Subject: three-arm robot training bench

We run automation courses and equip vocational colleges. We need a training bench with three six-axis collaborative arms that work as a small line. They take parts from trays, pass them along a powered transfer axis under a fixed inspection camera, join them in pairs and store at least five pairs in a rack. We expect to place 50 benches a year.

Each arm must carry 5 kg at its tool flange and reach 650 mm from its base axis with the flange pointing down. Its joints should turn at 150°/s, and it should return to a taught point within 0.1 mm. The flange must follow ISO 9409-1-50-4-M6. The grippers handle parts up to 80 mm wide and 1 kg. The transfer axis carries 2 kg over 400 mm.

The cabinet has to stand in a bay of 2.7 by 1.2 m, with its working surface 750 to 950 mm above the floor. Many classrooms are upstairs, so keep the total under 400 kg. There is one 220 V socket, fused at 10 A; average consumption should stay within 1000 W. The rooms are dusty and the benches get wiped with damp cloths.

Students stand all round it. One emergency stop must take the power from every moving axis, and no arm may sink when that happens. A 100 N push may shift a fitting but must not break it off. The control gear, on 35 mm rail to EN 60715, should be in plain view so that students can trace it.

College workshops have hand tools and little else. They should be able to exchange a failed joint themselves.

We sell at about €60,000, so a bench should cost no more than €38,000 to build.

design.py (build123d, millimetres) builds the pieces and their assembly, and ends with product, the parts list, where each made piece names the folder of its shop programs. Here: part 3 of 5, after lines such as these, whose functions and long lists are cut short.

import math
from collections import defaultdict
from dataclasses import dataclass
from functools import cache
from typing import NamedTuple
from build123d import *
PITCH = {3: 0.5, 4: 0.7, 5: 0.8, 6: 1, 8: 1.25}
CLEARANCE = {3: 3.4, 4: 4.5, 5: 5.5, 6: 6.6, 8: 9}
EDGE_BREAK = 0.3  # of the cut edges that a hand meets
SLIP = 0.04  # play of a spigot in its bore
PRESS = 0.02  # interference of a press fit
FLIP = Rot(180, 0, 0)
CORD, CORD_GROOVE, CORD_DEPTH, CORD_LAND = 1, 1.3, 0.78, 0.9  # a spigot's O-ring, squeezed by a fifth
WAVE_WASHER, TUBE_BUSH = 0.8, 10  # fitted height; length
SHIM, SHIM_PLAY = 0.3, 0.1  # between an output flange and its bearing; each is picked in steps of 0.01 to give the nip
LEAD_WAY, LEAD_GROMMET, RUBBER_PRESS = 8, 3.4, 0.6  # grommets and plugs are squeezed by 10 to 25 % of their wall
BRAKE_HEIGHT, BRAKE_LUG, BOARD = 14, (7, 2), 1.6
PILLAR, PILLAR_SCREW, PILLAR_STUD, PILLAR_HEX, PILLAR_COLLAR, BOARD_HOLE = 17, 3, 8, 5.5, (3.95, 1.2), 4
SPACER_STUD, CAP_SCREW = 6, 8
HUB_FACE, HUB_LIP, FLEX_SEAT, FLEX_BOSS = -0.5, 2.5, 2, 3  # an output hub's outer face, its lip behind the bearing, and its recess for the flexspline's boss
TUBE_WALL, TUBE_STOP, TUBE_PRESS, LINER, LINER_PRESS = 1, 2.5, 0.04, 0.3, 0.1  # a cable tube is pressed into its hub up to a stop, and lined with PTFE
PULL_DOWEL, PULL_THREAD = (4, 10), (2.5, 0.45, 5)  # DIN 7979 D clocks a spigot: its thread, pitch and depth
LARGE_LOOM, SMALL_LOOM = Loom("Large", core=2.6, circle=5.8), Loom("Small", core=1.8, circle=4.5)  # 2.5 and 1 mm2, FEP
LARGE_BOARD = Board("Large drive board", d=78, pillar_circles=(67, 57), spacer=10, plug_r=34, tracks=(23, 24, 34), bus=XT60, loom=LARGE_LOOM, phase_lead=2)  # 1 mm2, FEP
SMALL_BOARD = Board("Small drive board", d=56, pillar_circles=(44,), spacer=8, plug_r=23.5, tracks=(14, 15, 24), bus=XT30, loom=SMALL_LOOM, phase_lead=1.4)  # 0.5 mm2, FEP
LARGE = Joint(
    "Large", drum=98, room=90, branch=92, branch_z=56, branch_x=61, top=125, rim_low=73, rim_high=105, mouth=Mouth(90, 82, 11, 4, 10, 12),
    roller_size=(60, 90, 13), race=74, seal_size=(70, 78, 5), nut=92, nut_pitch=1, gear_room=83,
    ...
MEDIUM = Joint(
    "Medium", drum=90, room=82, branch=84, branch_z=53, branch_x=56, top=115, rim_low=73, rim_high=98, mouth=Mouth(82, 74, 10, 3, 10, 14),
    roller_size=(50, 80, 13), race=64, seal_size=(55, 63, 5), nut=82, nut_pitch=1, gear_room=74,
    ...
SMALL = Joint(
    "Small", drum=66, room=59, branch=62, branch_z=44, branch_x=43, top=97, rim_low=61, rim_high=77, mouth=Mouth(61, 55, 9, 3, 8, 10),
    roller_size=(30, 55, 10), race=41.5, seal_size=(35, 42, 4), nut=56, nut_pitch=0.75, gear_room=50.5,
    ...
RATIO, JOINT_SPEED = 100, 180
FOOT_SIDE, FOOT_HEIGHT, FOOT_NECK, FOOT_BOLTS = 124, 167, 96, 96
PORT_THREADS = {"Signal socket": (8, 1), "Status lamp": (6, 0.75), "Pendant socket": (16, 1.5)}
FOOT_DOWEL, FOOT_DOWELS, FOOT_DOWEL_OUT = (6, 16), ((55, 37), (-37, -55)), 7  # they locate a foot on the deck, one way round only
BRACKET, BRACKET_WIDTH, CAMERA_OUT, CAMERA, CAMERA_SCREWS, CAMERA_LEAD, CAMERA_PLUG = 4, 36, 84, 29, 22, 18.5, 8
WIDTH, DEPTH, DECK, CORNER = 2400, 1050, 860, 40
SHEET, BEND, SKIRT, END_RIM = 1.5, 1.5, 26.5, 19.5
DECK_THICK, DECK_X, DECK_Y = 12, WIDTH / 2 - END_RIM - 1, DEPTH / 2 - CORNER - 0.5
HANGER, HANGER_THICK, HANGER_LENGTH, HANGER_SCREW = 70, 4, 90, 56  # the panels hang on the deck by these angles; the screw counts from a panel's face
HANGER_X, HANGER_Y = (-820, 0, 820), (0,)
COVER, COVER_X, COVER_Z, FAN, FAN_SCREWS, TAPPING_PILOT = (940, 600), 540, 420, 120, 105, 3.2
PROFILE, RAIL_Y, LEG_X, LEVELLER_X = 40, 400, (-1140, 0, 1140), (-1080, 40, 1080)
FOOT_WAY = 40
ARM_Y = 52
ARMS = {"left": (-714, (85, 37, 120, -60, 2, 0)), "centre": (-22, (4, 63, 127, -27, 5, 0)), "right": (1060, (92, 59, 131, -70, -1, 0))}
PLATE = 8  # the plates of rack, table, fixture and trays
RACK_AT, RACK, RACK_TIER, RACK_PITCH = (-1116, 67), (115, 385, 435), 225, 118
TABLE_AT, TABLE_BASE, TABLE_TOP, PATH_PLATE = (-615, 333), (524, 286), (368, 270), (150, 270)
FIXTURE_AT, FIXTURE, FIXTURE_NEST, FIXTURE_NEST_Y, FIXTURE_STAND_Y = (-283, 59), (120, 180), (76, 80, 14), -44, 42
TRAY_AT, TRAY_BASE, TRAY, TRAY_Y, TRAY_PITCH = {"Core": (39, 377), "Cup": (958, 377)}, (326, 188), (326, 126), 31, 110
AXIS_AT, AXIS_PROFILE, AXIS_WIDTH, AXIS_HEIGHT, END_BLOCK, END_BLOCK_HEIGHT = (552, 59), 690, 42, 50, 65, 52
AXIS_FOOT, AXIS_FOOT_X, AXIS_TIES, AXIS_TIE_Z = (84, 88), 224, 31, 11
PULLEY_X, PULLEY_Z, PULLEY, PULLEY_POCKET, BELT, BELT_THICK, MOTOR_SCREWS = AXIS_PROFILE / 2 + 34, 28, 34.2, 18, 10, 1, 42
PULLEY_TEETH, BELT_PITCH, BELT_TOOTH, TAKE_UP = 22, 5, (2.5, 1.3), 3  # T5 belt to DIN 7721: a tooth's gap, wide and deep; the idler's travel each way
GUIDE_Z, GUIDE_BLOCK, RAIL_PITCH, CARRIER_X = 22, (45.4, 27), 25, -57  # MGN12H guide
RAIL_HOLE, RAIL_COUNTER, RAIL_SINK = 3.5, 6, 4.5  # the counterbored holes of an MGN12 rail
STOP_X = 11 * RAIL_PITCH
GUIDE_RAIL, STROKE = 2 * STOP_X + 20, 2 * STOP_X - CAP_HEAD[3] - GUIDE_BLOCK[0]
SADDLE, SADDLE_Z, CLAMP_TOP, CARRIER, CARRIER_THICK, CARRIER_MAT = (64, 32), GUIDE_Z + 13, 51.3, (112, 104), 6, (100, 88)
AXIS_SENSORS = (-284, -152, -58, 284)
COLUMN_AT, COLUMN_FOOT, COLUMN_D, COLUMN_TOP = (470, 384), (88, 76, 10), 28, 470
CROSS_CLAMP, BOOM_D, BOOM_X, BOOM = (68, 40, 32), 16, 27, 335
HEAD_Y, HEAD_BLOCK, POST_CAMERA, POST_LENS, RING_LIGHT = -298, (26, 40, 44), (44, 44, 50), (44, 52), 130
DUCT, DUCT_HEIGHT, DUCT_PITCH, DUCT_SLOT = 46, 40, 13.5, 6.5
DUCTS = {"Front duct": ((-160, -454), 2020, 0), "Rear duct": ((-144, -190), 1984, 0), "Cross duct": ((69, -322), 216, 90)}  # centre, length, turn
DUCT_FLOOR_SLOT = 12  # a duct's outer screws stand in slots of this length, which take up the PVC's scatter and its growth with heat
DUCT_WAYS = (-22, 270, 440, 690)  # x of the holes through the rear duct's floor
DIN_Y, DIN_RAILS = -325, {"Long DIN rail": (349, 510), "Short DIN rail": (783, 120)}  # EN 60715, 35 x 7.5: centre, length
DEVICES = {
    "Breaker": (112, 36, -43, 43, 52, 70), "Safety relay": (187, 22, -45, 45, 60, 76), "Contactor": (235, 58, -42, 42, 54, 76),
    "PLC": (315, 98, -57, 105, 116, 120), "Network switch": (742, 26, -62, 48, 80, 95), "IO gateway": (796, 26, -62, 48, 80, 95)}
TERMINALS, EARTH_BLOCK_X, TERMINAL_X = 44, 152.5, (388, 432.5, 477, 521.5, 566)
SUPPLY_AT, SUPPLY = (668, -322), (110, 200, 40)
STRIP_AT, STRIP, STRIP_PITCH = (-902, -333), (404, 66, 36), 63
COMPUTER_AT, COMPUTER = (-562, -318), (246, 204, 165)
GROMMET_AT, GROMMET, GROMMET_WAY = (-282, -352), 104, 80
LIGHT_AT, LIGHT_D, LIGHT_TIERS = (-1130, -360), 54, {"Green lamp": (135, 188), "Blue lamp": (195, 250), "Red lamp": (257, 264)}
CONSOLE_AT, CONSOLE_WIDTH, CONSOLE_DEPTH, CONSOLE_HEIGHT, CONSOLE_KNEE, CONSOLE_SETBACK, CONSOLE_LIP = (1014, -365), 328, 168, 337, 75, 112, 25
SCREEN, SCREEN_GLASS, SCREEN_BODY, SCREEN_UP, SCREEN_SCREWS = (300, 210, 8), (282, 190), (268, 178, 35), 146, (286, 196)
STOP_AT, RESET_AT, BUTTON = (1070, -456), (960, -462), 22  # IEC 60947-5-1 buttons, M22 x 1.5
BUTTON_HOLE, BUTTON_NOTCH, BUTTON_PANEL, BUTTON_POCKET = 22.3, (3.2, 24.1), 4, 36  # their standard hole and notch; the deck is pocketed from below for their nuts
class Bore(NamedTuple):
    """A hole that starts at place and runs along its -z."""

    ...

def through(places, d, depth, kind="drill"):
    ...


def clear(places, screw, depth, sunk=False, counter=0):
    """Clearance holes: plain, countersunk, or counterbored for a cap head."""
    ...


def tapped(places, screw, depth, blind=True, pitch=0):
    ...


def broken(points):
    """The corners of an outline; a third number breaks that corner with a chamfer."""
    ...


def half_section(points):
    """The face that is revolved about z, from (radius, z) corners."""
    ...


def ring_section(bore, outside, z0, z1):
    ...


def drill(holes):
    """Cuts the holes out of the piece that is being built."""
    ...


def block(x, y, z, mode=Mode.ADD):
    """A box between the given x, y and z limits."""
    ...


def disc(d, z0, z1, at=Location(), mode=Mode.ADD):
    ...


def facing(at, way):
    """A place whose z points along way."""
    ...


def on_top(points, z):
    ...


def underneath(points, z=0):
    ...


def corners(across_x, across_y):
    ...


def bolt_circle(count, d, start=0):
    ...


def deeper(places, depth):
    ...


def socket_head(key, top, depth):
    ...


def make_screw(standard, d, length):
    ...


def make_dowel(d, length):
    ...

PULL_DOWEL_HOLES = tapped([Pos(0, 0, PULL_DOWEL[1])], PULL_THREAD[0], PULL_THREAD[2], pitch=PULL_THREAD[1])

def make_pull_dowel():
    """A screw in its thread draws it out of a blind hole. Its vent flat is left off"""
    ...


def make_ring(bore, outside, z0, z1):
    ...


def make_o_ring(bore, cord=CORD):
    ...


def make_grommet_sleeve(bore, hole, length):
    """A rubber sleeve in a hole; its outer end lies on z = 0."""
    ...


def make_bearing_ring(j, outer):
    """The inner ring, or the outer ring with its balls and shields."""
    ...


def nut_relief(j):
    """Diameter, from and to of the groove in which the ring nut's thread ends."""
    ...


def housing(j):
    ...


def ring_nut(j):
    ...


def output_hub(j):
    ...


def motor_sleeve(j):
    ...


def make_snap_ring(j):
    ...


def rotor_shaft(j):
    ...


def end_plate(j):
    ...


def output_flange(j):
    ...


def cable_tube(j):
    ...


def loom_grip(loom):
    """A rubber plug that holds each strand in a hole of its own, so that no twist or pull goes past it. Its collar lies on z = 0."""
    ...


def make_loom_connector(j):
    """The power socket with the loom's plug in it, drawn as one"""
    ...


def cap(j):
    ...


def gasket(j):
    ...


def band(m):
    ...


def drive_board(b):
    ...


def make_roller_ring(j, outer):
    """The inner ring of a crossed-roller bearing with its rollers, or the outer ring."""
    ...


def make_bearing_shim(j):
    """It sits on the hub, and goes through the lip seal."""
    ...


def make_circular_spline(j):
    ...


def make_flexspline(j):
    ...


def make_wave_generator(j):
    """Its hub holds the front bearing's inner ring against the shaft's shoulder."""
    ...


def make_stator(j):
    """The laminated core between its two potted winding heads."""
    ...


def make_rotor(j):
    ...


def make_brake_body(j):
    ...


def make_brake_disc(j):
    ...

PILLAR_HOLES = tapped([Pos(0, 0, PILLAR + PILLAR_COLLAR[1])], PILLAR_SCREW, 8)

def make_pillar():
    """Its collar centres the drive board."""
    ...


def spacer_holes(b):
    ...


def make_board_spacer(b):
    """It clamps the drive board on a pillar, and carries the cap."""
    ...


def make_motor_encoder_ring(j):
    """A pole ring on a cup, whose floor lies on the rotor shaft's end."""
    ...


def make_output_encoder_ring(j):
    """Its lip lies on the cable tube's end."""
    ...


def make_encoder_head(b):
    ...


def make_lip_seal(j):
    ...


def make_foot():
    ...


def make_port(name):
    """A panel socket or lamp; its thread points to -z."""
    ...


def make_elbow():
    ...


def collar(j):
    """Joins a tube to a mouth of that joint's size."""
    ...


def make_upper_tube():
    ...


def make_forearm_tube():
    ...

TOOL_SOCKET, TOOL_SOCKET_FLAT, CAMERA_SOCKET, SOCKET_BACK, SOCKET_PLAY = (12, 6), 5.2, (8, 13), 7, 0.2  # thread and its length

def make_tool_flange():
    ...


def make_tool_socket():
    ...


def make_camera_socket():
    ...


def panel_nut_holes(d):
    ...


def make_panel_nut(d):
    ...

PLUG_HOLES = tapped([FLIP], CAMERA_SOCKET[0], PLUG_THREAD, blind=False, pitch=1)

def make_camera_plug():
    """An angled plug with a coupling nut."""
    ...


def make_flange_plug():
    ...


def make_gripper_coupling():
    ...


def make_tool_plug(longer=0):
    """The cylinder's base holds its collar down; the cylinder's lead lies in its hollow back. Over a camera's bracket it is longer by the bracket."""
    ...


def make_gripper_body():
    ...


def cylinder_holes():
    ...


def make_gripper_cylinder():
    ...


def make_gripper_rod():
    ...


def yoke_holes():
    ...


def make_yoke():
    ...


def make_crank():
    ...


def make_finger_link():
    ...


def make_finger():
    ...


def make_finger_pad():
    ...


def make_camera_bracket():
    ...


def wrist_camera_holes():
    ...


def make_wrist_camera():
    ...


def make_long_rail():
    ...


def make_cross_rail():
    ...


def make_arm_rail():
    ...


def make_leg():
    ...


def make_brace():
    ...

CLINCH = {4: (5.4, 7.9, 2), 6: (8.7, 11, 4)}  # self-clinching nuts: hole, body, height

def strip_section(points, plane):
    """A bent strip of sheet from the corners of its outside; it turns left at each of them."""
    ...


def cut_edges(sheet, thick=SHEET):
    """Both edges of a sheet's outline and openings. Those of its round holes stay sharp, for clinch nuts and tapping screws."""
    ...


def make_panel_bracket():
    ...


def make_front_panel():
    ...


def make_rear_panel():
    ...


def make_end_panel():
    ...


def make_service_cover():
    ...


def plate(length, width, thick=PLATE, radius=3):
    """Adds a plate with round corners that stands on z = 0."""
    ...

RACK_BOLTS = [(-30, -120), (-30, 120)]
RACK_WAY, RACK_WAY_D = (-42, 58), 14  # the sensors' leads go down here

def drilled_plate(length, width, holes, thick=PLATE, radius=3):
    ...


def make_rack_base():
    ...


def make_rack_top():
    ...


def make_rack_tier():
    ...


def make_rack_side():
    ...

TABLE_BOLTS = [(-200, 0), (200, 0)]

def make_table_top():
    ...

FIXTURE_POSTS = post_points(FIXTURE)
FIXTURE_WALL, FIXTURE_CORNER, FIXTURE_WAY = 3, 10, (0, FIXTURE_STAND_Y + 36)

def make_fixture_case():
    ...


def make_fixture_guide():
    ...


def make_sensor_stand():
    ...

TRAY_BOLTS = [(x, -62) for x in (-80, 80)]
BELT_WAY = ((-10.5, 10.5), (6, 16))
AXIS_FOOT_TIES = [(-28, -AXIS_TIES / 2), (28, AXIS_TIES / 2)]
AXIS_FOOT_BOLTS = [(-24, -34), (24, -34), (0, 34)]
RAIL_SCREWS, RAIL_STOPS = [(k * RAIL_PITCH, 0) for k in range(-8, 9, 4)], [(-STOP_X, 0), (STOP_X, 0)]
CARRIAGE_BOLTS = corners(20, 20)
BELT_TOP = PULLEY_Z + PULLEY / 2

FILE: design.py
def axis_outline():
    half, inner = AXIS_WIDTH / 2, AXIS_WIDTH / 2 - 4
    return broken([(-half, 0, 1), (half, 0, 1), (half, AXIS_HEIGHT, 1), (inner, AXIS_HEIGHT), (inner, GUIDE_Z), (-inner, GUIDE_Z), (-inner, AXIS_HEIGHT), (-half, AXIS_HEIGHT, 1)])


def axis_sensor_places():
    return [facing((x, -AXIS_WIDTH / 2, 12), (0, -1, 0)) for x in AXIS_SENSORS]


def axis_profile_holes():
    ends = [facing((side * AXIS_PROFILE / 2, y * AXIS_TIES / 2, AXIS_TIE_Z), (side, 0, 0)) for side in (-1, 1) for y in (-1, 1)]
    feet = underneath([(side * AXIS_FOOT_X + x, y) for side in (-1, 1) for x, y in AXIS_FOOT_TIES])
    return tapped(ends, 4, 12) + tapped(feet, 4, 10) + tapped(on_top(RAIL_SCREWS + RAIL_STOPS, GUIDE_Z), 3, GUIDE_Z - BELT_WAY[1][1], blind=False) + tapped(axis_sensor_places(), 3, 6)


def make_axis_profile():
    with BuildPart() as profile:
        with BuildSketch(Plane.YZ):
            Polygon(*axis_outline(), align=None)
        extrude(amount=AXIS_PROFILE / 2, both=True)
        block((-AXIS_PROFILE, AXIS_PROFILE), *BELT_WAY, Mode.SUBTRACT)
        drill(axis_profile_holes())
    return profile.part


BLOCK_AXLE = PULLEY_X - AXIS_PROFILE / 2
BLOCK_POCKET, BLOCK_ROOF, BLOCK_TIE_SEAT = BLOCK_AXLE + 26, END_BLOCK_HEIGHT - 3, 30


def block_ties():
    return [facing((END_BLOCK, y * AXIS_TIES / 2, AXIS_TIE_Z), (1, 0, 0)) for y in (-1, 1)]


def block_side(offset=0):
    return facing((BLOCK_AXLE + offset, AXIS_WIDTH / 2, PULLEY_Z), (0, 1, 0))


TENSION_Y, TENSION_SINK, AXLE_SLOT = 15, 4.5, (8.1 + 2 * TAKE_UP, 8.1)


def tension_screws():
    return [facing((END_BLOCK, y, PULLEY_Z), (1, 0, 0)) for y in (-TENSION_Y, TENSION_Y)]


def end_block_holes(drive):
    wall = (AXIS_WIDTH - PULLEY_POCKET) / 2
    motor = through([block_side()], 16.1, wall) + tapped([block_side(s * MOTOR_SCREWS / 2) for s in (-1, 1)], 4, 7.5)
    sight = through([Pos(BLOCK_AXLE, 0, END_BLOCK_HEIGHT)], 5, END_BLOCK_HEIGHT - BLOCK_ROOF)
    axle = motor if drive else clear(tension_screws(), 4, END_BLOCK - BLOCK_AXLE - TAKE_UP, counter=TENSION_SINK) + sight
    inner_ends = [p * Pos(0, 0, -END_BLOCK) * FLIP for p in block_ties()]  # the ties' holes are drilled from both ends
    return clear(block_ties(), 4, END_BLOCK - BLOCK_TIE_SEAT + 2, counter=END_BLOCK - BLOCK_TIE_SEAT) + clear(inner_ends, 4, BLOCK_TIE_SEAT) + axle


def end_block(drive):
    with BuildPart() as part:
        block((0, END_BLOCK), (-AXIS_WIDTH / 2, AXIS_WIDTH / 2), (0, END_BLOCK_HEIGHT))
        with BuildSketch():
            SlotOverall(2 * BLOCK_POCKET, PULLEY_POCKET)
        extrude(amount=BLOCK_ROOF, mode=Mode.SUBTRACT)
        if not drive:
            with BuildSketch(Plane.XZ):
                with Locations((BLOCK_AXLE, PULLEY_Z)):
                    SlotOverall(*AXLE_SLOT)
            extrude(amount=AXIS_WIDTH, both=True, mode=Mode.SUBTRACT)
        drill(end_block_holes(drive))
    return part.part


def make_drive_block():
    return end_block(True)


def make_idler_block():
    return end_block(False)


IDLER_AXLE = AXIS_WIDTH - 1
IDLER_AXLE_HOLES = tapped([facing((0, -4, z), (0, -1, 0)) for z in (-TENSION_Y, TENSION_Y)], 4, 8, blind=False)


def make_idler_axle():
    """Two screws draw it along its slots and tension the belt."""
    with BuildPart() as axle:
        disc(8, -IDLER_AXLE / 2, IDLER_AXLE / 2)
        drill(IDLER_AXLE_HOLES)
    return axle.part


PULLEY_SET_HOLE = tapped([facing((-PULLEY / 2, 0, 0), (-1, 0, 0))], 3, PULLEY / 2 - 3, blind=False)
SHAFT_FLAT = 3.5  # from the motor shaft's axis


def make_pulley(bore, set_screw=False):
    half, r = BELT / 2 + 0.5, PULLEY / 2
    with BuildPart() as pulley:
        revolve(half_section([(bore / 2, -half - 1), (r + 2, -half - 1), (r + 2, -half), (r, -half), (r, half), (r + 2, half), (r + 2, half + 1), (bore / 2, half + 1)]), Axis.Z)
        if set_screw:
            drill(PULLEY_SET_HOLE)
    return pulley.part


def make_idler_hub():
    return make_ring(8 + SLIP, 15.94, 0.05 - PULLEY_POCKET / 2, PULLEY_POCKET / 2 - 0.05)


def make_belt():
    with BuildPart() as belt:
        with BuildSketch():
            SlotCenterToCenter(2 * PULLEY_X, PULLEY + 2 * BELT_THICK)
            SlotCenterToCenter(2 * PULLEY_X, PULLEY, mode=Mode.SUBTRACT)
        extrude(amount=BELT / 2, both=True)
    return belt.part


MOTOR_EARS = [(s * MOTOR_SCREWS / 2, 0) for s in (-1, 1)]


def make_belt_motor():
    with BuildPart() as motor:
        with BuildSketch():
            SlotOverall(MOTOR_SCREWS + 12, 34)
        extrude(amount=4)
        disc(32, 0, 82)
        disc(16, -2, 0)
        disc(8.06, -2, 20, mode=Mode.SUBTRACT)
        drill(clear(on_top(MOTOR_EARS, 4), 4, 4))
    return motor.part


def make_belt_motor_shaft():
    with BuildPart() as shaft:
        disc(8, -AXIS_WIDTH / 2 - 7, 20)
        block((-5, 5), (SHAFT_FLAT, 5), (-AXIS_WIDTH / 2 - 7, -AXIS_WIDTH / 2 + 7), Mode.SUBTRACT)
    return shaft.part


def guide_rail_section(play=0):
    half = 6 + play
    return broken([(-half, 0), (half, 0), (half, 4.5 - play), (half - 1, 5.5), (half, 6.5 + play), (half, 8 + play), (-half, 8 + play), (-half, 6.5 + play), (1 - half, 5.5), (-half, 4.5 - play)])


def make_guide_rail():
    with BuildPart() as rail:
        with BuildSketch(Plane.YZ):
            Polygon(*guide_rail_section(), align=None)
        extrude(amount=GUIDE_RAIL / 2, both=True)
        drill([Bore(Pos(x, 0, 8), RAIL_HOLE, 8, counter=(RAIL_COUNTER, RAIL_SINK)) for x in range(-STOP_X, STOP_X + 1, RAIL_PITCH)])
    return rail.part


GUIDE_BLOCK_HOLES = tapped(on_top(CARRIAGE_BOLTS, 13), 3, 3.5)


def make_guide_block():
    with BuildPart() as part:
        block((-GUIDE_BLOCK[0] / 2, GUIDE_BLOCK[0] / 2), (-GUIDE_BLOCK[1] / 2, GUIDE_BLOCK[1] / 2), (3, 13))
        with BuildSketch(Plane.YZ):
            Polygon(*guide_rail_section(0.04), align=None)
        extrude(amount=GUIDE_BLOCK[0], both=True, mode=Mode.SUBTRACT)
        drill(GUIDE_BLOCK_HOLES)
    return part.part


SADDLE_THICK, CLAMP_THICK, BELT_GROOVE = BELT_TOP - SADDLE_Z, CLAMP_TOP - BELT_TOP, BELT + 0.5


def saddle_holes():
    return clear(on_top(CARRIAGE_BOLTS, SADDLE_THICK), 3, SADDLE_THICK)


SADDLE_GAPS = [(k + 0.5) * BELT_PITCH for k in range(-6, 6)]  # six teeth of each of the belt's ends lie in them


def make_saddle():
    with BuildPart() as saddle:
        plate(*SADDLE, SADDLE_THICK)
        with Locations(*[(x, 0, SADDLE_THICK) for x in SADDLE_GAPS]):
            Box(BELT_TOOTH[0], SADDLE[1], 2 * BELT_TOOTH[1], mode=Mode.SUBTRACT)
        drill(saddle_holes())
    return saddle.part


def belt_clamp_holes():
    return clear(on_top(CARRIAGE_BOLTS, CLAMP_THICK), 3, CLAMP_THICK)


def make_belt_clamp():
    """Its groove lies on top, as it is milled; it is fitted with the groove over the belt."""
    with BuildPart() as clamp:
        plate(*SADDLE, CLAMP_THICK)
        block((-SADDLE[0], SADDLE[0]), (-BELT_GROOVE / 2, BELT_GROOVE / 2), (CLAMP_THICK - BELT_THICK, CLAMP_THICK), Mode.SUBTRACT)
        drill(belt_clamp_holes())
    return clamp.part


def carrier_holes():
    return clear(on_top(CARRIAGE_BOLTS, CARRIER_THICK), 3, CARRIER_THICK, sunk=True)


def make_carrier():
    return drilled_plate(*CARRIER, carrier_holes(), CARRIER_THICK)


def make_carrier_mat():
    with BuildPart() as mat:
        plate(*CARRIER_MAT, 2)
    return mat.part


def axis_foot_holes():
    return clear(underneath(AXIS_FOOT_TIES), 4, PLATE, sunk=True) + clear(on_top(AXIS_FOOT_BOLTS, PLATE), 6, PLATE, sunk=True)


def make_axis_foot():
    return drilled_plate(*AXIS_FOOT, axis_foot_holes())


def make_axis_sensor(barrel=False):
    with BuildPart() as sensor:
        block((-6, 6), (0, 8), (-6, 26))
        if barrel:
            disc(18, 0, 16, facing((0, 0, 15), (0, -1, 0)))
        drill(clear([facing((0, 0, 0), (0, -1, 0))], 3, 8))
    return sensor.part


# ---------------------------------------------------------------- the camera post

COLUMN_BOLTS = corners(COLUMN_FOOT[0] - 22, COLUMN_FOOT[1] - 22)
COLUMN_BORE, BOOM_BORE, POST_WAY, COLUMN_WAY = 12, 10, 8, 10  # the camera's cable runs through boom, column and foot
COLUMN_SOCKET, COLUMN_TIE, COLUMN_TIE_SINK, COLUMN_TIES = 2, 4, 4.3, bolt_circle(4, (COLUMN_D + COLUMN_BORE) / 2, 45)  # screws from below into the column's wall
COLUMN_SEAT, COLUMN_ENDS = COLUMN_D + 0.3, (COLUMN_FOOT[2] - COLUMN_SOCKET, COLUMN_TOP - 6)
BOOM_Z = COLUMN_TOP - CROSS_CLAMP[2] / 2


def column_foot_holes():
    return (clear(on_top(COLUMN_BOLTS, COLUMN_FOOT[2]), 6, COLUMN_FOOT[2], sunk=True) + through([FLIP], COLUMN_WAY, COLUMN_FOOT[2])
            + clear(underneath(COLUMN_TIES), COLUMN_TIE, COLUMN_FOOT[2], counter=COLUMN_TIE_SINK))


def make_column_foot():
    with BuildPart() as foot:
        plate(*COLUMN_FOOT)
        disc(COLUMN_SEAT, COLUMN_ENDS[0], COLUMN_FOOT[2], mode=Mode.SUBTRACT)
        drill(column_foot_holes())
    return foot.part


COLUMN_PROFILE = [(COLUMN_BORE / 2, COLUMN_ENDS[0]), (COLUMN_D / 2, COLUMN_ENDS[0], 0.3), (COLUMN_D / 2, COLUMN_ENDS[1]), (COLUMN_BORE / 2, COLUMN_ENDS[1])]

COLUMN_HOLES = through([facing((COLUMN_D / 2, 0, BOOM_Z), (1, 0, 0))], POST_WAY, 10) + tapped(underneath(COLUMN_TIES, COLUMN_ENDS[0]), COLUMN_TIE, 14)


def make_column():
    with BuildPart() as column:
        revolve(half_section(COLUMN_PROFILE), Axis.Z)
        drill(COLUMN_HOLES)
    return column.part


CLAMP_SEAT, CLAMP_BACK, CLAMP_PLAY = CROSS_CLAMP[2] - 6, 28, 0.1  # depth of the column's socket; how far the block reaches to the left of the column's axis


def clamp_screws():
    return [facing((0, CROSS_CLAMP[1] / 2, 10), (0, 1, 0)), Pos(BOOM_X, 0, CROSS_CLAMP[2])]


def cross_clamp_holes():
    boom = facing((BOOM_X, -CROSS_CLAMP[1] / 2, CROSS_CLAMP[2] / 2), (0, -1, 0))
    way = facing((-CLAMP_BACK, 0, CROSS_CLAMP[2] / 2), (-1, 0, 0))
    return through([boom], BOOM_D + CLAMP_PLAY, CROSS_CLAMP[1], "ream") + tapped(clamp_screws(), 6, 9.5, blind=False) + through([way], POST_WAY, CLAMP_BACK + BOOM_X - 4)


def make_cross_clamp():
    with BuildPart() as clamp:
        block((-CLAMP_BACK, CROSS_CLAMP[0] - CLAMP_BACK), (-CROSS_CLAMP[1] / 2, CROSS_CLAMP[1] / 2), (0, CROSS_CLAMP[2]))
        fillet(clamp.edges().filter_by(Axis.Z), 3)
        disc(COLUMN_D + CLAMP_PLAY, 0, CLAMP_SEAT, mode=Mode.SUBTRACT)
        drill(cross_clamp_holes())
    return clamp.part


BOOM_HOLES = through([facing((-BOOM_D / 2, 0, BOOM - CROSS_CLAMP[1] / 2), (-1, 0, 0))], POST_WAY, 5.5)


def make_boom():
    with BuildPart() as boom:
        revolve(ring_section(BOOM_BORE, BOOM_D, 0, BOOM), Axis.Z)
        drill(BOOM_HOLES)
    return boom.part


HEAD_BOLTS = [(y, -17) for y in (-12, 12)]  # y and z from the boom's axis


def head_thumb_screws():
    return [facing((-HEAD_BLOCK[0] / 2, y, 0), (-1, 0, 0)) for y in (-11, 11)]


def head_bolts():
    return [facing((-HEAD_BLOCK[0] / 2, y, z), (-1, 0, 0)) for y, z in HEAD_BOLTS]


def camera_holder_holes():
    return through([facing((0, HEAD_BLOCK[1] / 2, 0), (0, 1, 0))], BOOM_D + CLAMP_PLAY, HEAD_BLOCK[1], "ream") + tapped(head_thumb_screws(), 5, 7, blind=False) + clear(head_bolts(), 4, HEAD_BLOCK[0])


def make_camera_holder():
    with BuildPart() as holder:
        block((-HEAD_BLOCK[0] / 2, HEAD_BLOCK[0] / 2), (-HEAD_BLOCK[1] / 2, HEAD_BLOCK[1] / 2), (14 - HEAD_BLOCK[2], 14))
        fillet(holder.edges().filter_by(Axis.X), 3)
        drill(camera_holder_holes())
    return holder.part


def make_thumb_screw():
    with BuildPart() as screw:
        revolve(half_section([(0, 0), (2.5, 0, 0.5), (2.5, 10), (4, 10), (4, 14), (8, 14, 0.5), (8, 21, 0.5), (0, 21)]), Axis.Z)
    return screw.part


def make_set_screw(length):
    """M6, its top face at z = 0."""
    with BuildPart() as screw:
        revolve(half_section([(0, -length), (3, -length, 0.6), (3, 0), (0, 0)]), Axis.Z)
        socket_head(3, 0, 3.5)
    return screw.part


C_MOUNT, FILTER_THREAD, CAMERA_DROP = 25.4, 40.5, 24  # C-mount 1"-32; the camera's underside below the boom's axis


def post_camera_holes():
    return tapped([facing((-POST_CAMERA[0] / 2, y, z + CAMERA_DROP), (-1, 0, 0)) for y, z in HEAD_BOLTS], 4, 6) + tapped([FLIP], C_MOUNT, 5, False, 0.8)


def make_post_camera():
    with BuildPart() as camera:
        plate(*POST_CAMERA, 3)
        disc(12, POST_CAMERA[2], POST_CAMERA[2] + 6)
        drill(post_camera_holes())
    return camera.part


def make_lens():
    r, length = POST_LENS[0] / 2, POST_LENS[1]
    with BuildPart() as lens:
        revolve(half_section([
            (0, 4), (C_MOUNT / 2, 4), (C_MOUNT / 2, 0), (r - 4, 0), (r - 4, -8), (r + 2, -8, 1), (r + 2, -22, 1), (r, -22), (r, -34), (r + 2, -34, 1), (r + 2, -length, 1),
            (FILTER_THREAD / 2, -length), (FILTER_THREAD / 2, 5 - length), (0, 5 - length)]), Axis.Z)
    return lens.part


def make_ring_light():
    r = RING_LIGHT / 2
    with BuildPart() as light:
        revolve(half_section([(18, 4), (FILTER_THREAD / 2, 4), (FILTER_THREAD / 2, 0), (29, 0, 1), (29, -14), (r, -14, 1.5), (r, -32, 1), (r - 4, -32), (30, -24), (18, -24)]), Axis.Z)
    return light.part


# ---------------------------------------------------------------- the electrical bay and the console


def duct_slots(length):
    count = int(length / DUCT_PITCH) - 1
    return [(k - (count - 1) / 2) * DUCT_PITCH for k in range(count)]


def duct_bolts(length):
    return [(x * (length / 2 - 40), 0) for x in ((-1, 0, 1) if length > 500 else (-1, 1))]


def make_duct(name):
    (centre, _), length, _ = DUCTS[name]
    first, *middle, last = duct_bolts(length)
    half, top = DUCT / 2 - 1.5, DUCT_HEIGHT - 1.5
    wall = [(half, 0), (half, top - 3), (half + 0.5, top - 3), (half, top), (half - 1.5, top), (half - 1.5, 2)]
    with BuildPart() as duct:
        with BuildSketch(Plane.YZ):
            Polygon(*wall, *[(-y, z) for y, z in wall[::-1]], align=None)
        extrude(amount=length / 2, both=True)
        with Locations(*[(x, 0, 19) for x in duct_slots(length)]):
            Box(DUCT_SLOT, DUCT, 26, mode=Mode.SUBTRACT)
        with BuildSketch():
            with Locations(first, last):
                SlotOverall(DUCT_FLOOR_SLOT, CLEARANCE[4])
        extrude(amount=2, mode=Mode.SUBTRACT)
        drill(clear(on_top(middle, 2), 4, 2) + through(on_top([(x - centre, 0) for x in DUCT_WAYS if name == "Rear duct"], 2), 30, 2))
    return duct.part


def make_duct_lid(name):
    half, top = DUCT / 2 - 1.5, DUCT_HEIGHT - 1.5
    wall = [(half + 0.55, top), (half + 0.55, top - 3.05), (half, top - 3.05), (half + 0.6, top - 4.5), (DUCT / 2, top - 4.5), (DUCT / 2, DUCT_HEIGHT)]
    with BuildPart() as lid:
        with BuildSketch(Plane.YZ):
            Polygon(*wall, *[(-y, z) for y, z in wall[::-1]], align=None)
        extrude(amount=DUCTS[name][1] / 2, both=True)
    return lid.part


def din_bolts(length):
    return [(x * (length / 2 - 20), 0) for x in (-1, 1)]


def make_din_rail(name):
    length = DIN_RAILS[name][1]
    wall = [(13.5, 0), (13.5, 6.5), (17.5, 6.5), (17.5, 7.5), (12.5, 7.5), (12.5, 1)]
    with BuildPart() as rail:
        with BuildSketch(Plane.YZ):
            Polygon(*wall, *[(-y, z) for y, z in wall[::-1]], align=None)
        extrude(amount=length / 2, both=True)
        drill(clear(on_top(din_bolts(length), 1), 4, 1))
    return rail.part


def add_rail_device(width, top_side):
    """A case that clips on the top-hat rail; top_side runs from its back over the top to its front."""
    clip = [(17.9, 3), (16.9, 5.5), (16.9, 6.45), (17.55, 6.45), (17.55, 7.5)]
    with BuildSketch(Plane.YZ) as side:
        Polygon((top_side[0][0], 3), *top_side, (top_side[-1][0], 3), *[(-y, z) for y, z in clip], *clip[::-1], align=None)
    extrude(side.sketch, width / 2, both=True)


def make_device(name):
    _, width, front, back, shoulder, height = DEVICES[name]
    with BuildPart() as device:
        add_rail_device(width, [(back, shoulder), (back - 20, shoulder), (back - 20, height), (front + 20, height), (front + 20, shoulder), (front, shoulder)])
        with Locations((0, front + 10, shoulder), (0, back - 10, shoulder)):  # the terminals' screws
            with GridLocations(16, 0, max(width // 17, 1), 1):
                Cylinder(3, 6, mode=Mode.SUBTRACT)
        if name == "Breaker":
            block((-15, 15), (-9, 1), (height, height + 7))
        if name == "PLC":
            for x in (-22, 22):
                block((x - 4, x + 4), (25, 82), (height, height + 5))
            with Locations((0, -8, height)):
                with GridLocations(20, 26, 4, 2):
                    Box(10, 12, 8, mode=Mode.SUBTRACT)
            for x, z in corners(64, shoulder - 14):  # the screws of its case
                disc(7, 0, 2, facing((x, front, z + shoulder / 2 + 1), (0, -1, 0)))
    return device.part


def make_terminal_block():
    with BuildPart() as terminals:
        add_rail_device(TERMINALS, [(28, 30), (20, 30), (20, 44), (6, 44), (6, 38), (-6, 38), (-6, 44), (-20, 44), (-20, 30), (-28, 30)])
        with Locations((0, 0, 44)):
            with GridLocations(11, 26, 4, 2):
                Cylinder(2.5, 8, mode=Mode.SUBTRACT)
    return terminals.part


def base_bolts(size):
    """Two screws from under the deck, on a diagonal."""
    return corners(size[0] / 2, size[1] / 2)[::3]


def make_power_supply():
    with BuildPart() as supply:
        plate(*SUPPLY, 2)
        drill(tapped(underneath(base_bolts(SUPPLY)), 4, 6))
    return supply.part


STRIP_SOCKETS, STRIP_INSERT = [(22 + k * STRIP_PITCH - STRIP[0] / 2, -6) for k in range(6)], (28, 3)
STRIP_SWITCH, STRIP_LAMP = (STRIP[0] / 2 - 32, -10), (STRIP[0] / 2 - 32, 14)


def make_socket_insert():
    """GB 1002, three flat pins; their slots lie under the shut lid and are left off"""
    d, thick = STRIP_INSERT
    with BuildPart() as insert:
        disc(d, -thick, 0)
        disc(d + 3, -thick, -thick / 2)
        plate(38, 40, 5, 4)  # the spring lid, drawn shut and in one with its insert
    return insert.part


def make_strip_lamp():
    with BuildPart() as lamp:
        revolve(half_section([(0, -3), (4, -3), (4, -1.5), (3, -1.5), (3, 1.5, 1), (0, 1.5)]), Axis.Z)
    return lamp.part


def make_power_strip():
    rocker, lamp, insert = make_strip_switch(), make_strip_lamp(), make_socket_insert()
    with BuildPart() as strip:
        plate(*STRIP, 4)
        for at in on_top(STRIP_SOCKETS, STRIP[2]):
            add(at * insert, mode=Mode.SUBTRACT)
        for x, _ in STRIP_SOCKETS[:-1]:  # the wells of its lid's screws
            disc(7, STRIP[2] - 4, STRIP[2], Pos(x + STRIP_PITCH / 2, STRIP_LAMP[1]), Mode.SUBTRACT)
        add([Pos(*STRIP_SWITCH, STRIP[2]) * rocker, Pos(*STRIP_LAMP, STRIP[2]) * lamp], mode=Mode.SUBTRACT)
        drill(tapped(underneath(base_bolts(STRIP)), 4, 6))
    return strip.part


def make_strip_switch():
    with BuildPart() as rocker:
        plate(28, 14, 3, 2)
        block((-11, 11), (-5, 5), (-8, 0))
        block((-13, 13), (-5, 5), (-8, -3))
    return rocker.part


def make_vision_computer():
    length, depth, height = COMPUTER
    with BuildPart() as case:
        plate(*COMPUTER, 10)
        chamfer(case.edges().group_by(Axis.Z)[-1], 7)
        with BuildSketch(Plane.XY.offset(height)):
            RectangleRounded(length - 50, depth - 60, 14)
        extrude(amount=4, taper=30)
        with BuildSketch(Plane.XY.offset(height + 4)):  # the lid's ribs
            with GridLocations(0, 42, 1, 3):
                RectangleRounded(length - 70, 30, 4)
        extrude(amount=1.5)
        side_cover = length / 2 - 22
        block((side_cover - 1, side_cover), (-depth / 2, depth / 2), (height - 7, height), Mode.SUBTRACT)
        for y in (-62, 62):  # the wells of the side cover's screws
            disc(8, height - 5, height, Pos(side_cover + 7, y), Mode.SUBTRACT)
        with BuildSketch(Plane.XY.offset(height - 9)):  # the lid's seam
            Rectangle(length, depth)
            RectangleRounded(length - 2, depth - 2, 9, mode=Mode.SUBTRACT)
        extrude(amount=1, mode=Mode.SUBTRACT)
        for x in (-83, 0, 83):
            block((x - 3.5, x + 3.5), (-depth / 2, 8 - depth / 2), (height - 52, height - 7), Mode.SUBTRACT)
        block((18, 88), (-depth / 2, 5 - depth / 2), (18, 66), Mode.SUBTRACT)
        block((100, 107), (-depth / 2, 5 - depth / 2), (18, 66), Mode.SUBTRACT)
        drill(tapped(underneath(base_bolts(COMPUTER)), 4, 6))
    return case.part


def make_grommet():
    with BuildPart() as grommet:
        plate(GROMMET, GROMMET, 5)
        disc(GROMMET_WAY - 0.6, -DECK_THICK, 0)
        disc(GROMMET_WAY - 6, -DECK_THICK, 0, mode=Mode.SUBTRACT)
        revolve(ring_section(GROMMET_WAY - 4, GROMMET_WAY, 3, 5), Axis.Z, mode=Mode.SUBTRACT)
        disc(GROMMET_WAY - 4, 4, 5, mode=Mode.SUBTRACT)
    return grommet.part


LIGHT_BOLTS = [(-12, 9), (12, -9)]


def make_stack_light():
    r = LIGHT_D / 2
    (green, green_top), (blue, blue_top), (red, _) = LIGHT_TIERS.values()
    with BuildPart() as light:
        revolve(half_section([
            (0, 0), (21, 0), (21, 10, 1), (9, 14), (9, 84), (r - 6, 90), (r, 98), (r, green), (15, green), (15, green_top), (r, green_top), (r, blue), (15, blue),
            (15, blue_top), (r, blue_top), (r, red), (0, red)]), Axis.Z)
        drill(tapped(underneath(LIGHT_BOLTS), 4, 5.5))
    return light.part


def make_lamp(name):
    low, high = LIGHT_TIERS[name]
    with BuildPart() as lamp:
        revolve(half_section([(0, low), (LIGHT_D / 2, low), (LIGHT_D / 2, high, 2), (0, high)]) if name == "Red lamp" else ring_section(30, LIGHT_D, low, high), Axis.Z)
    return lamp.part


CONSOLE_OUTLINE = [(CONSOLE_DEPTH, CONSOLE_HEIGHT - CONSOLE_LIP), (CONSOLE_DEPTH, CONSOLE_HEIGHT), (CONSOLE_SETBACK, CONSOLE_HEIGHT), (0, CONSOLE_KNEE), (0, 0), (CONSOLE_LIP, 0)]
BACK_OUTLINE = [(CONSOLE_DEPTH, CONSOLE_HEIGHT - 4), (CONSOLE_DEPTH, 0), (CONSOLE_DEPTH + CONSOLE_LIP, 0)]
CONSOLE_INSIDE, CONSOLE_BOLTS, LIP_HOLE, CLINCH_HOLE = CONSOLE_WIDTH - 2 * SHEET, (-125, 125), 15, CLINCH[4][0]
SLOPE = Vector(0, CONSOLE_SETBACK, CONSOLE_HEIGHT - CONSOLE_KNEE).normalized()
SCREEN_PLACE = Location(Plane(Vector(0, 0, CONSOLE_KNEE) + SLOPE * SCREEN_UP, x_dir=(1, 0, 0), z_dir=(0, -SLOPE.Z, SLOPE.Y)))


def back_screws():
    return [facing((x, CONSOLE_DEPTH + SHEET, CONSOLE_HEIGHT - LIP_HOLE), (0, 1, 0)) for x in CONSOLE_BOLTS]


def make_console_front():
    with BuildPart() as front:
        extrude(strip_section(CONSOLE_OUTLINE, Plane.YZ), CONSOLE_INSIDE / 2, both=True)
        with BuildSketch(Plane(SCREEN_PLACE)):
            RectangleRounded(SCREEN_BODY[0] + 2, SCREEN_BODY[1] + 2, 2)
            with Locations(*corners(*SCREEN_SCREWS)):
                Circle(CLEARANCE[3] / 2)
        extrude(amount=2 * SHEET, both=True, mode=Mode.SUBTRACT)
        drill(through(deeper(back_screws(), SHEET), TAPPING_PILOT, SHEET + 0.3) + through(on_top([(x, LIP_HOLE) for x in CONSOLE_BOLTS], SHEET), CLINCH_HOLE, SHEET + 0.3))
    return front.part


def make_console_side():
    with BuildPart() as side:
        with BuildSketch() as outline:
            Polygon((CONSOLE_DEPTH, 0), *CONSOLE_OUTLINE[1:5], align=None)
            fillet(outline.vertices(), BEND + SHEET)
        extrude(amount=SHEET)
        chamfer(cut_edges(side), EDGE_BREAK)
    return side.part


BACK_BOLTS = [(x, CONSOLE_DEPTH + LIP_HOLE) for x in CONSOLE_BOLTS]


def make_console_back():
    with BuildPart() as back:
        extrude(strip_section(BACK_OUTLINE, Plane.YZ), CONSOLE_WIDTH / 2, both=True)
        chamfer(cut_edges(back), EDGE_BREAK)
        drill(clear(back_screws() + on_top(BACK_BOLTS, SHEET), 4, SHEET + 0.3))
    return back.part


def make_clinch_nut(d):
    hole, body, height = CLINCH[d]
    with BuildPart() as nut:
        revolve(half_section([(d / 2, -0.9), (hole / 2, -0.9), (hole / 2, 0), (body / 2, 0), (body / 2, height), (d / 2, height)]), Axis.Z)
    return nut.part


GLASS = (SCREEN_GLASS[0] + 4, SCREEN_GLASS[1] + 4, 1)  # its edge lies under the bezel
SCREEN_HOLES = tapped(underneath(corners(*SCREEN_SCREWS)), 3, 5)


def make_touch_screen():
    with BuildPart() as screen:
        plate(*SCREEN, 4)
        chamfer(screen.edges().group_by(Axis.Z)[-1], 1.5)
        with Locations((0, 0, SCREEN[2])):
            Box(*SCREEN_GLASS, 3, mode=Mode.SUBTRACT)
        with Locations((0, 0, SCREEN[2] - 1.5)):
            Box(GLASS[0] + 3, GLASS[1] + 3, 2, mode=Mode.SUBTRACT)
        Box(*SCREEN_BODY, align=(Align.CENTER, Align.CENTER, Align.MAX))
        drill(SCREEN_HOLES)
    return screen.part


def make_screen_gasket():
    with BuildPart() as gasket:
        with Locations((0, 0, SCREEN[2] - 2)):
            Box(*GLASS)
            Box(*SCREEN_GLASS, 1, mode=Mode.SUBTRACT)
    return gasket.part


def make_screen_glass():
    with BuildPart() as glass:
        with Locations((0, 0, SCREEN[2] - 1)):
            Box(*GLASS)
    return glass.part


def make_button_body():
    with BuildPart() as body:
        revolve(half_section([(0, -40), (9.5, -40), (9.5, -14), (BUTTON / 2, -14), (BUTTON / 2, 0), (14, 0), (14, 3, 1), (8, 3), (8, 1), (0, 1)]), Axis.Z)
        block((-1.4, 1.4), (0, BUTTON / 2 + 1.6), (-2.5, 0))  # the key that keeps it from turning
    return body.part


def make_stop_mushroom():
    with BuildPart() as head:
        revolve(half_section([(0, 1), (8, 1), (8, 12), (15, 14), (15, 22, 2), (8, 24), (0, 24.5)]), Axis.Z)
    return head.part


def make_reset_key():
    with BuildPart() as key:
        revolve(half_section([(0, 1), (8, 1), (8, 5.5, 0.8), (0, 5.5)]), Axis.Z)
    return key.part


# ---------------------------------------------------------------- the deck


def shifted(at, points, turn=0):
    return [tuple(Vector(at) + Vector(p).rotate(Axis.Z, turn))[:2] for p in points]


FRAME_BOLTS = [(x, side * RAIL_Y) for x in LEG_X for side in (-1, 1)]
HANGER_BOLTS = [(x, side * (DEPTH / 2 - HANGER_SCREW)) for x in HANGER_X for side in (-1, 1)] + [(end * (WIDTH / 2 - HANGER_SCREW), y) for y in HANGER_Y for end in (-1, 1)]
ARM_BOLTS, ARM_DOWELS = ([p for x, _ in ARMS.values() for p in shifted((x, ARM_Y), points)] for points in (corners(FOOT_BOLTS, FOOT_BOLTS), FOOT_DOWELS))
AXIS_FEET = [(AXIS_AT[0] + side * AXIS_FOOT_X, AXIS_AT[1]) for side in (-1, 1)]
DUCT_BOLTS = {name: shifted(at, duct_bolts(length), turn) for name, (at, length, turn) in DUCTS.items()}
DIN_BOLTS = {name: shifted((x, DIN_Y), din_bolts(length)) for name, (x, length) in DIN_RAILS.items()}
FROM_BELOW = {
    "Power supply": shifted(SUPPLY_AT, base_bolts(SUPPLY)), "Power strip": shifted(STRIP_AT, base_bolts(STRIP)), "Vision computer": shifted(COMPUTER_AT, base_bolts(COMPUTER)),
    "Stack light": shifted(LIGHT_AT, LIGHT_BOLTS), "Console": shifted(CONSOLE_AT, [(x, LIP_HOLE) for x in CONSOLE_BOLTS])}
# Each earth wire has a lug and a screw of its own under the deck, on a spot that is masked from the paint
DECK_EARTHS = {"left end": (60, -100), "front panel": (90, -100), "earth block": (120, -100), "rear panel": (150, -100), "right end": (180, -100)}
CONSOLE_WAY = 46
# holes for cables
WAYS = {
    "rack": (*shifted(RACK_AT, [RACK_WAY])[0], RACK_WAY_D), "fixture": (*shifted(FIXTURE_AT, [FIXTURE_WAY])[0], 8), "column": (COLUMN_AT[0], COLUMN_AT[1] - 7, 14),
    "axis": (AXIS_AT[0] + PULLEY_X - 50, AXIS_AT[1] + 132, 14), "light": (*LIGHT_AT, 10), "console": (CONSOLE_AT[0] + CONSOLE_WAY, CONSOLE_AT[1] + 135, 20), "strip": (*STRIP_AT, 20), "computer": (COMPUTER_AT[0] + 70, COMPUTER_AT[1], 20),
    **{f"sensor {k}": (AXIS_AT[0] + x, AXIS_AT[1] - AXIS_WIDTH / 2 - 4, 5) for k, x in enumerate(AXIS_SENSORS)},
    **{f"duct {k}": (x, DUCTS["Rear duct"][0][1], 30) for k, x in enumerate(DUCT_WAYS)}, **{name: (x, ARM_Y, FOOT_WAY) for name, (x, _) in ARMS.items()}}


MAINS_WAYS, BUSH_WALL = ("strip", "computer", *(f"duct {k}" for k in range(len(DUCT_WAYS)))), 2  # these are lined with a rubber bush


def make_cable_bush(bore):
    hole = bore + 2 * BUSH_WALL
    with BuildPart() as bush:
        revolve(half_section([(bore / 2, -DECK_THICK + 0.5), ((hole + RUBBER_PRESS) / 2, -DECK_THICK + 0.5), ((hole + RUBBER_PRESS) / 2, 0), (hole / 2 + 2, 0), (hole / 2 + 2, 2), (bore / 2, 2, 1)]), Axis.Z)
    return bush.part


def deck_holes():
    top = lambda points: on_top(points, DECK_THICK)
    modules = (shifted(RACK_AT, RACK_BOLTS) + shifted(TABLE_AT, TABLE_BOLTS) + shifted(FIXTURE_AT, FIXTURE_POSTS) + shifted(COLUMN_AT, COLUMN_BOLTS)
               + [p for at in TRAY_AT.values() for p in shifted(at, TRAY_BOLTS)] + [p for at in AXIS_FEET for p in shifted(at, AXIS_FOOT_BOLTS)])
    bay = [p for points in (*DUCT_BOLTS.values(), *DIN_BOLTS.values(), shifted(CONSOLE_AT, BACK_BOLTS)) for p in points]
    return (clear(top(FRAME_BOLTS), 8, DECK_THICK, sunk=True) + clear(top(HANGER_BOLTS), 6, DECK_THICK, sunk=True) + clear(top(ARM_BOLTS), 8, DECK_THICK)
            + through(top(ARM_DOWELS), FOOT_DOWEL[0] - PRESS, DECK_THICK, "ream") + clear(top(sum(FROM_BELOW.values(), [])), 4, DECK_THICK)
            + tapped(top(modules), 6, DECK_THICK, blind=False) + tapped(top([*bay, *DECK_EARTHS.values()]), 4, DECK_THICK, blind=False)
            + [Bore(Pos(x, y, DECK_THICK), d + 2 * BUSH_WALL * (name in MAINS_WAYS), DECK_THICK) for name, (x, y, d) in (*WAYS.items(), ("grommet", (*GROMMET_AT, GROMMET_WAY)))])


def make_deck():
    with BuildPart() as deck:
        plate(2 * DECK_X, 2 * DECK_Y, DECK_THICK, 2)
        with BuildSketch():
            with Locations(STOP_AT, RESET_AT):
                Circle(BUTTON_HOLE / 2)
                RectangleRounded(BUTTON_NOTCH[0], BUTTON_NOTCH[1] - BUTTON_HOLE / 2, 0.5, align=(Align.CENTER, Align.MIN))
        extrude(amount=DECK_THICK, mode=Mode.SUBTRACT)
        for at in (STOP_AT, RESET_AT):
            disc(BUTTON_POCKET, 0, DECK_THICK - BUTTON_PANEL, Pos(*at), Mode.SUBTRACT)
        drill(deck_holes())
    return deck.part


# ---------------------------------------------------------------- the parts list

ALU, STRONG_ALU, PROFILE_ALU, CAST_ALU, STEEL_SHEET = "aluminium 6061-T6", "aluminium 7075-T6", "aluminium 6063-T6", "aluminium A356", "steel DC01"
WHITE, PALE, BLUE, RED, BLACK, DARK, BRIGHT = "#f1f0ec paint", "#d6d4cc paint", "#2a6cc0 plastic", "#b92822 paint", "#1f1f1f paint", "#5c5c5a paint", "aluminium"
pieces, builders, tolerances = {}, {}, {}


def threads(holes):
    return [{"male": False, "d": h.d, "pitch": h.pitch, "from": point(h.place), "to": point(h.place, z=-h.depth)} for h in holes if h.kind == "tap"]


def stud(d, z0, z1, pitch=0):
    return [{"male": True, "d": d, "pitch": pitch or PITCH[d], "from": [0, 0, z0], "to": [0, 0, z1]}]


def close_seats(d, *heights):
    """Round seats that are drawn at the middle of their limits, and held to grade 6."""
    return {"features": [{"at": [d / 2, 0, z], "size": "js6"} for z in heights]}


def point(place, x=0, y=0, z=0):
    return [round(v, 9) for v in (place * Pos(x, y, z)).position]


def direction(place, x=0, y=0, z=1):
    return [round(v, 9) + 0.0 for v in (place * Pos(x, y, z)).position - place.position]


def made(name, make, material, finish, **more):
    pieces[name], builders[name] = {"folder": name.lower().replace(" ", "_"), "material": material, "finish": finish, **more}, (make,)


def bought(name, what, make, finish=None, material=None, grams=None, **more):
    facts = {"bought": what, "finish": finish, "material": material, "grams": grams, **more}
    pieces[name], builders[name] = {key: v for key, v in facts.items() if v}, make
    return name


def screw(kind, d, length, finish="stainless steel"):
    standard = {"Cap": "ISO4762", "Button": "ISO7380", "Countersunk": "ISO10642", "Set": "ISO4026"}[kind]
    return bought(f"{kind} screw M{d}x{length}", f"{standard} M{d}x{length}", (make_screw, standard, d, length), finish)


def dowel(d, length, finish=None):
    return bought(f"Dowel {d}x{length}", f"ISO2338 {d}x{length}", (make_dowel, d, length), finish)


for j in (LARGE, MEDIUM, SMALL):
    made(f"{j.name} housing", lambda j=j: housing(j), CAST_ALU, WHITE, threads=threads(tapped([FLIP], j.nut, nut_relief(j)[1], False, j.nut_pitch)))
    made(f"{j.name} ring nut", lambda j=j: ring_nut(j), STRONG_ALU, BRIGHT, threads=stud(j.nut, 0, j.roller_z, j.nut_pitch))
    for what, make, material, finish in (
        ("motor sleeve", motor_sleeve, ALU, BRIGHT), ("rotor shaft", rotor_shaft, "steel C45", "steel"), ("end plate", end_plate, ALU, BRIGHT), ("output hub", output_hub, STRONG_ALU, BRIGHT),
        ("output flange", output_flange, STRONG_ALU, BRIGHT), ("cable tube", cable_tube, "stainless steel 304", "stainless steel"), ("cap", cap, "ABS", BLUE),
        ("gasket", gasket, "foam", BLUE), ("collar", collar, ALU, WHITE)):
        made(f"{j.name} {what}", lambda make=make, j=j: make(j), material, finish)
    made(f"{j.name} band", lambda j=j: band(j.mouth), "TPU", BLUE)
    tolerances[f"{j.name} rotor shaft"] = close_seats(j.tail_seat, j.gear_top, j.brake_z + BRAKE_HEIGHT / 2)
    tolerances[f"{j.name} output hub"] = close_seats(j.hub_seat, (j.roller_z + j.roller_top) / 2)
    gear, rollers, motor, brake = j.grams
    reducer = f"strain wave reducer size {j.reducer_size}, {RATIO}:1, high-torque cup component set {j.reducer} x {j.cup}, without housing or output bearing"
    crossed = "crossed-roller bearing RB{0}{2}, {0} x {1} x {2}, preloaded".format(*j.roller_size)
    frameless = f"frameless servo motor {j.stator} x {j.stator_length}, 48 V {j.watts} W"
    holding = f"spring-applied brake {j.brake} x {BRAKE_HEIGHT}, {j.brake_torque} N m, 48 V 5 W"
    bought(f"{j.name} circular spline", reducer, (make_circular_spline, j), "steel", "steel", round(0.43 * gear))
    bought(f"{j.name} flexspline", reducer, (make_flexspline, j), "steel", "steel", round(0.15 * gear))
    bought(f"{j.name} wave generator", reducer, (make_wave_generator, j), "steel", "steel", round(0.42 * gear))
    bought(f"{j.name} roller inner ring", crossed, (make_roller_ring, j, False), "steel", "steel", round(0.43 * rollers))
    bought(f"{j.name} roller outer ring", crossed, (make_roller_ring, j, True), "steel", "steel", round(0.57 * rollers))
    bought(f"{j.name} bearing shim", f"precision shim ring {j.hub} x {j.shim_d} x {SHIM}, from a set of 0.14 to 0.46", (make_bearing_shim, j), "steel", "spring steel")
    bought(f"{j.name} stator", frameless, (make_stator, j), "copper", "steel", round(0.82 * motor))
    bought(f"{j.name} rotor", frameless, (make_rotor, j), "blackened steel", "steel", round(0.18 * motor))
    bought(f"{j.name} brake body", holding, (make_brake_body, j), "blackened steel", "steel", round(0.87 * brake))
    bought(f"{j.name} brake disc", holding, (make_brake_disc, j), "steel", "steel", round(0.13 * brake))
    bought(f"{j.name} bearing inner ring", f"BEARING {j.bearing}", (make_bearing_ring, j, False))
    bought(f"{j.name} bearing outer ring", f"BEARING {j.bearing}", (make_bearing_ring, j, True))
    bought(f"{j.name} wave washer", f"bearing preload wave washer {j.bearing_d} mm, 0.3 thick, 1.6 high when free", (make_ring, j.bearing_d - 4, j.bearing_d - 0.4, 0, WAVE_WASHER), "blackened steel", "spring steel")
    bought(f"{j.name} snap ring", f"snap ring without lugs for a {j.bearing_d} mm bore", (make_snap_ring, j), "blackened steel", "spring steel", flexible=True)
    bought(f"{j.name} loom connector", f"keyed power connector {j.board.bus.kind} with its plug, {j.board.bus.amps} A, twice that in peaks", (make_loom_connector, j), "yellow plastic", "PA6", j.board.bus.amps // 4)
    bought(f"{j.name} tube liner", f"PTFE sleeving {j.tube_bore} x {LINER}", (make_ring, j.tube_bore - 2 * LINER, j.tube_bore + LINER_PRESS, HUB_FACE, j.ring_top), "white plastic", "PTFE")
    bought(f"{j.name} pillar", f"hexagon spacer M3 x {PILLAR}, male-female, with centring collar", (make_pillar,), "brass", "brass", 3, threads=threads(PILLAR_HOLES) + stud(PILLAR_SCREW, 0, -PILLAR_STUD))
    bought(f"{j.name} motor encoder ring", f"magnetic pole ring {j.board.tracks[2]} mm on a hub for a {j.tail} mm shaft", (make_motor_encoder_ring, j), "dark grey plastic", "steel")
    bought(f"{j.name} output encoder ring", f"magnetic pole ring {j.board.tracks[0]} mm on a hub for a {j.tube} mm shaft", (make_output_encoder_ring, j), "dark grey plastic", "steel")
    bought(f"{j.name} tube bush", f"PTFE-lined bush {j.tube} x {j.shaft_bore} x {TUBE_BUSH}", (make_ring, j.tube + 0.1, j.shaft_bore + PRESS, -TUBE_BUSH, 0), "steel", "steel", j.tube // 4)
    bought(f"{j.name} O-ring", f"ORING {j.mouth.bore - 2 * CORD}x{CORD}", (make_o_ring, j.mouth.bore - 2 * CORD), "black rubber", "rubber NBR")
    bought(f"{j.name} lip seal", "rotary lip seal {} x {} x {}".format(*j.seal_size), (make_lip_seal, j), "black rubber", "rubber NBR", 2)
for loom in (LARGE_LOOM, SMALL_LOOM):
    made(f"{loom.name} loom grip", lambda loom=loom: loom_grip(loom), "rubber NBR", "black rubber")
SPACERS = {LARGE_BOARD: "Board spacer", SMALL_BOARD: "Short board spacer"}
for b, spacer in SPACERS.items():
    bought(spacer, f"hexagon spacer M3 x {b.spacer}, male-female", (make_board_spacer, b), "brass", "brass", b.spacer / 5, threads=threads(spacer_holes(b)) + stud(PILLAR_SCREW, 0, -SPACER_STUD))
    made(b.name, lambda b=b: drive_board(b), "FR4", "green plastic")
    bought(b.name.replace("drive board", "encoder head"), f"two-track absolute encoder read head for rings of {b.tracks[0]} and {b.tracks[2]} mm, 3.3 V", (make_encoder_head, b), "black plastic", "FR4", 2)

bought("Sealing screw", f"countersunk socket screw M{PILLAR_SCREW} x {CAP_SCREW} with an O-ring under its head", (make_screw, "ISO10642", PILLAR_SCREW, CAP_SCREW), "#2a6cc0 paint", "stainless steel", 0.5,
       threads=stud(PILLAR_SCREW, -2, -CAP_SCREW))

bought("Pull dowel", "dowel pin with internal thread {} x {}, DIN 7979 D".format(*PULL_DOWEL), (make_pull_dowel,), "steel", "steel", 0.7, threads=threads(PULL_DOWEL_HOLES))
bought("Lead grommet", f"rubber sleeve grommet {LEAD_WAY - 2} x {LEAD_WAY}", (make_grommet_sleeve, LEAD_WAY - 2, LEAD_WAY, LEAD_GROMMET), "black rubber", "rubber NBR", 0.1)
for name, what, make, (d, length) in (("Tool socket", "keyed slide-in panel socket M12, 4-pole, 60 V 3 A", make_tool_socket, TOOL_SOCKET), ("Camera socket", "M8 panel connector, 4-pole", make_camera_socket, CAMERA_SOCKET)):
    bought(name, f"{what}, rear mounting", (make,), "steel", "brass", d // 2, threads=stud(d, 0, length, 1))
    bought(f"{name} nut", f"panel nut M{d} x 1", (make_panel_nut, d), "steel", "brass", threads=threads(panel_nut_holes(d)))
bought("Tool plug", "keyed slide-in plug 8 mm, 4-pole, 60 V 3 A", (make_tool_plug,), "steel", "brass", 4)
bought("Long tool plug", "keyed slide-in plug 8 mm with a long shank, 4-pole, 60 V 3 A", (make_tool_plug, BRACKET), "steel", "brass", 5)
bought("Camera plug", "angled M8 plug, 4-pole", (make_camera_plug,), "black plastic", "PA6", 3, threads=threads(PLUG_HOLES))
bought("Flange plug", "screw cap for an M8 connector", (make_flange_plug,), "grey plastic", "PA6", 0.3, threads=threads(PLUG_HOLES))
made("Foot", make_foot, CAST_ALU, "#dcdbd7 paint")
made("Elbow", make_elbow, CAST_ALU, WHITE)
made("Upper tube", make_upper_tube, ALU, WHITE)
made("Forearm tube", make_forearm_tube, ALU, WHITE)
made("Tool flange", make_tool_flange, ALU, BRIGHT)
made("Gripper coupling", make_gripper_coupling, ALU, BRIGHT)
made("Gripper body", make_gripper_body, ALU, WHITE)
made("Yoke", make_yoke, "brass C360", "brass", threads=threads(yoke_holes()))
made("Crank", make_crank, ALU, RED)
made("Finger link", make_finger_link, ALU, RED)
made("Finger", make_finger, ALU, RED)
made("Finger pad", make_finger_pad, "rubber NBR", "#9a9a98 plastic")
made("Camera bracket", make_camera_bracket, ALU, "#3c3c3c paint")
ELECTRIC_CYLINDER = "electric servo cylinder with self-locking lead screw and driver, 48 V 20 W, CAN, 300 N (400 peak), 13 mm stroke"
bought("Gripper cylinder", ELECTRIC_CYLINDER, (make_gripper_cylinder,), "black plastic", "aluminium", 85, threads=threads(cylinder_holes()))
bought("Gripper rod", ELECTRIC_CYLINDER, (make_gripper_rod,), "steel", "steel", 10, threads=stud(4, 0, 8))
bought("Wrist camera", "industrial camera 29 mm with lens, 100 Mbit/s Ethernet with PoE, 48 V 2 W", (make_wrist_camera,), "#a8a8a6 paint", "aluminium", 70, threads=threads(wrist_camera_holes()))
for name, what, finish in (("Signal socket", "M8 panel socket, 4-pole", "black plastic"), ("Status lamp", "LED indicator 6 mm, 24 V", "grey plastic"), ("Pendant socket", "M16 panel socket, 8-pole", "steel")):
    bought(name, what, (make_port, name), finish, "brass", PORT_THREADS[name][0] // 2, threads=stud(PORT_THREADS[name][0], 0, -7, PORT_THREADS[name][1]))

for name, make in (("Long rail", make_long_rail), ("Cross rail", make_cross_rail), ("Arm rail", make_arm_rail), ("Leg", make_leg), ("Brace", make_brace),
                   ("Axis profile", make_axis_profile), ("Fixture case", make_fixture_case)):
    made(name, make, PROFILE_ALU, BRIGHT)
for name, make in (("Front panel", make_front_panel), ("Rear panel", make_rear_panel), ("End panel", make_end_panel), ("Panel bracket", make_panel_bracket), ("Service cover", make_service_cover),
                   ("Console front", make_console_front), ("Console side", make_console_side), ("Console back", make_console_back)):
    made(name, make, STEEL_SHEET, PALE)
for name, make in (("Rack base", make_rack_base), ("Rack top", make_rack_top), ("Rack tier", make_rack_tier), ("Rack side", make_rack_side), ("Sensor stand", make_sensor_stand),
                   ("Table top", make_table_top), ("Drive block", make_drive_block), ("Idler block", make_idler_block), ("Saddle", make_saddle), ("Belt clamp", make_belt_clamp), ("Axis foot", make_axis_foot)):
    made(name, make, ALU, BRIGHT)
for name, make in (("Fixture guide", make_fixture_guide), ("Column foot", make_column_foot), ("Cross clamp", make_cross_clamp), ("Camera holder", make_camera_holder)):
    made(name, make, ALU, BLACK)
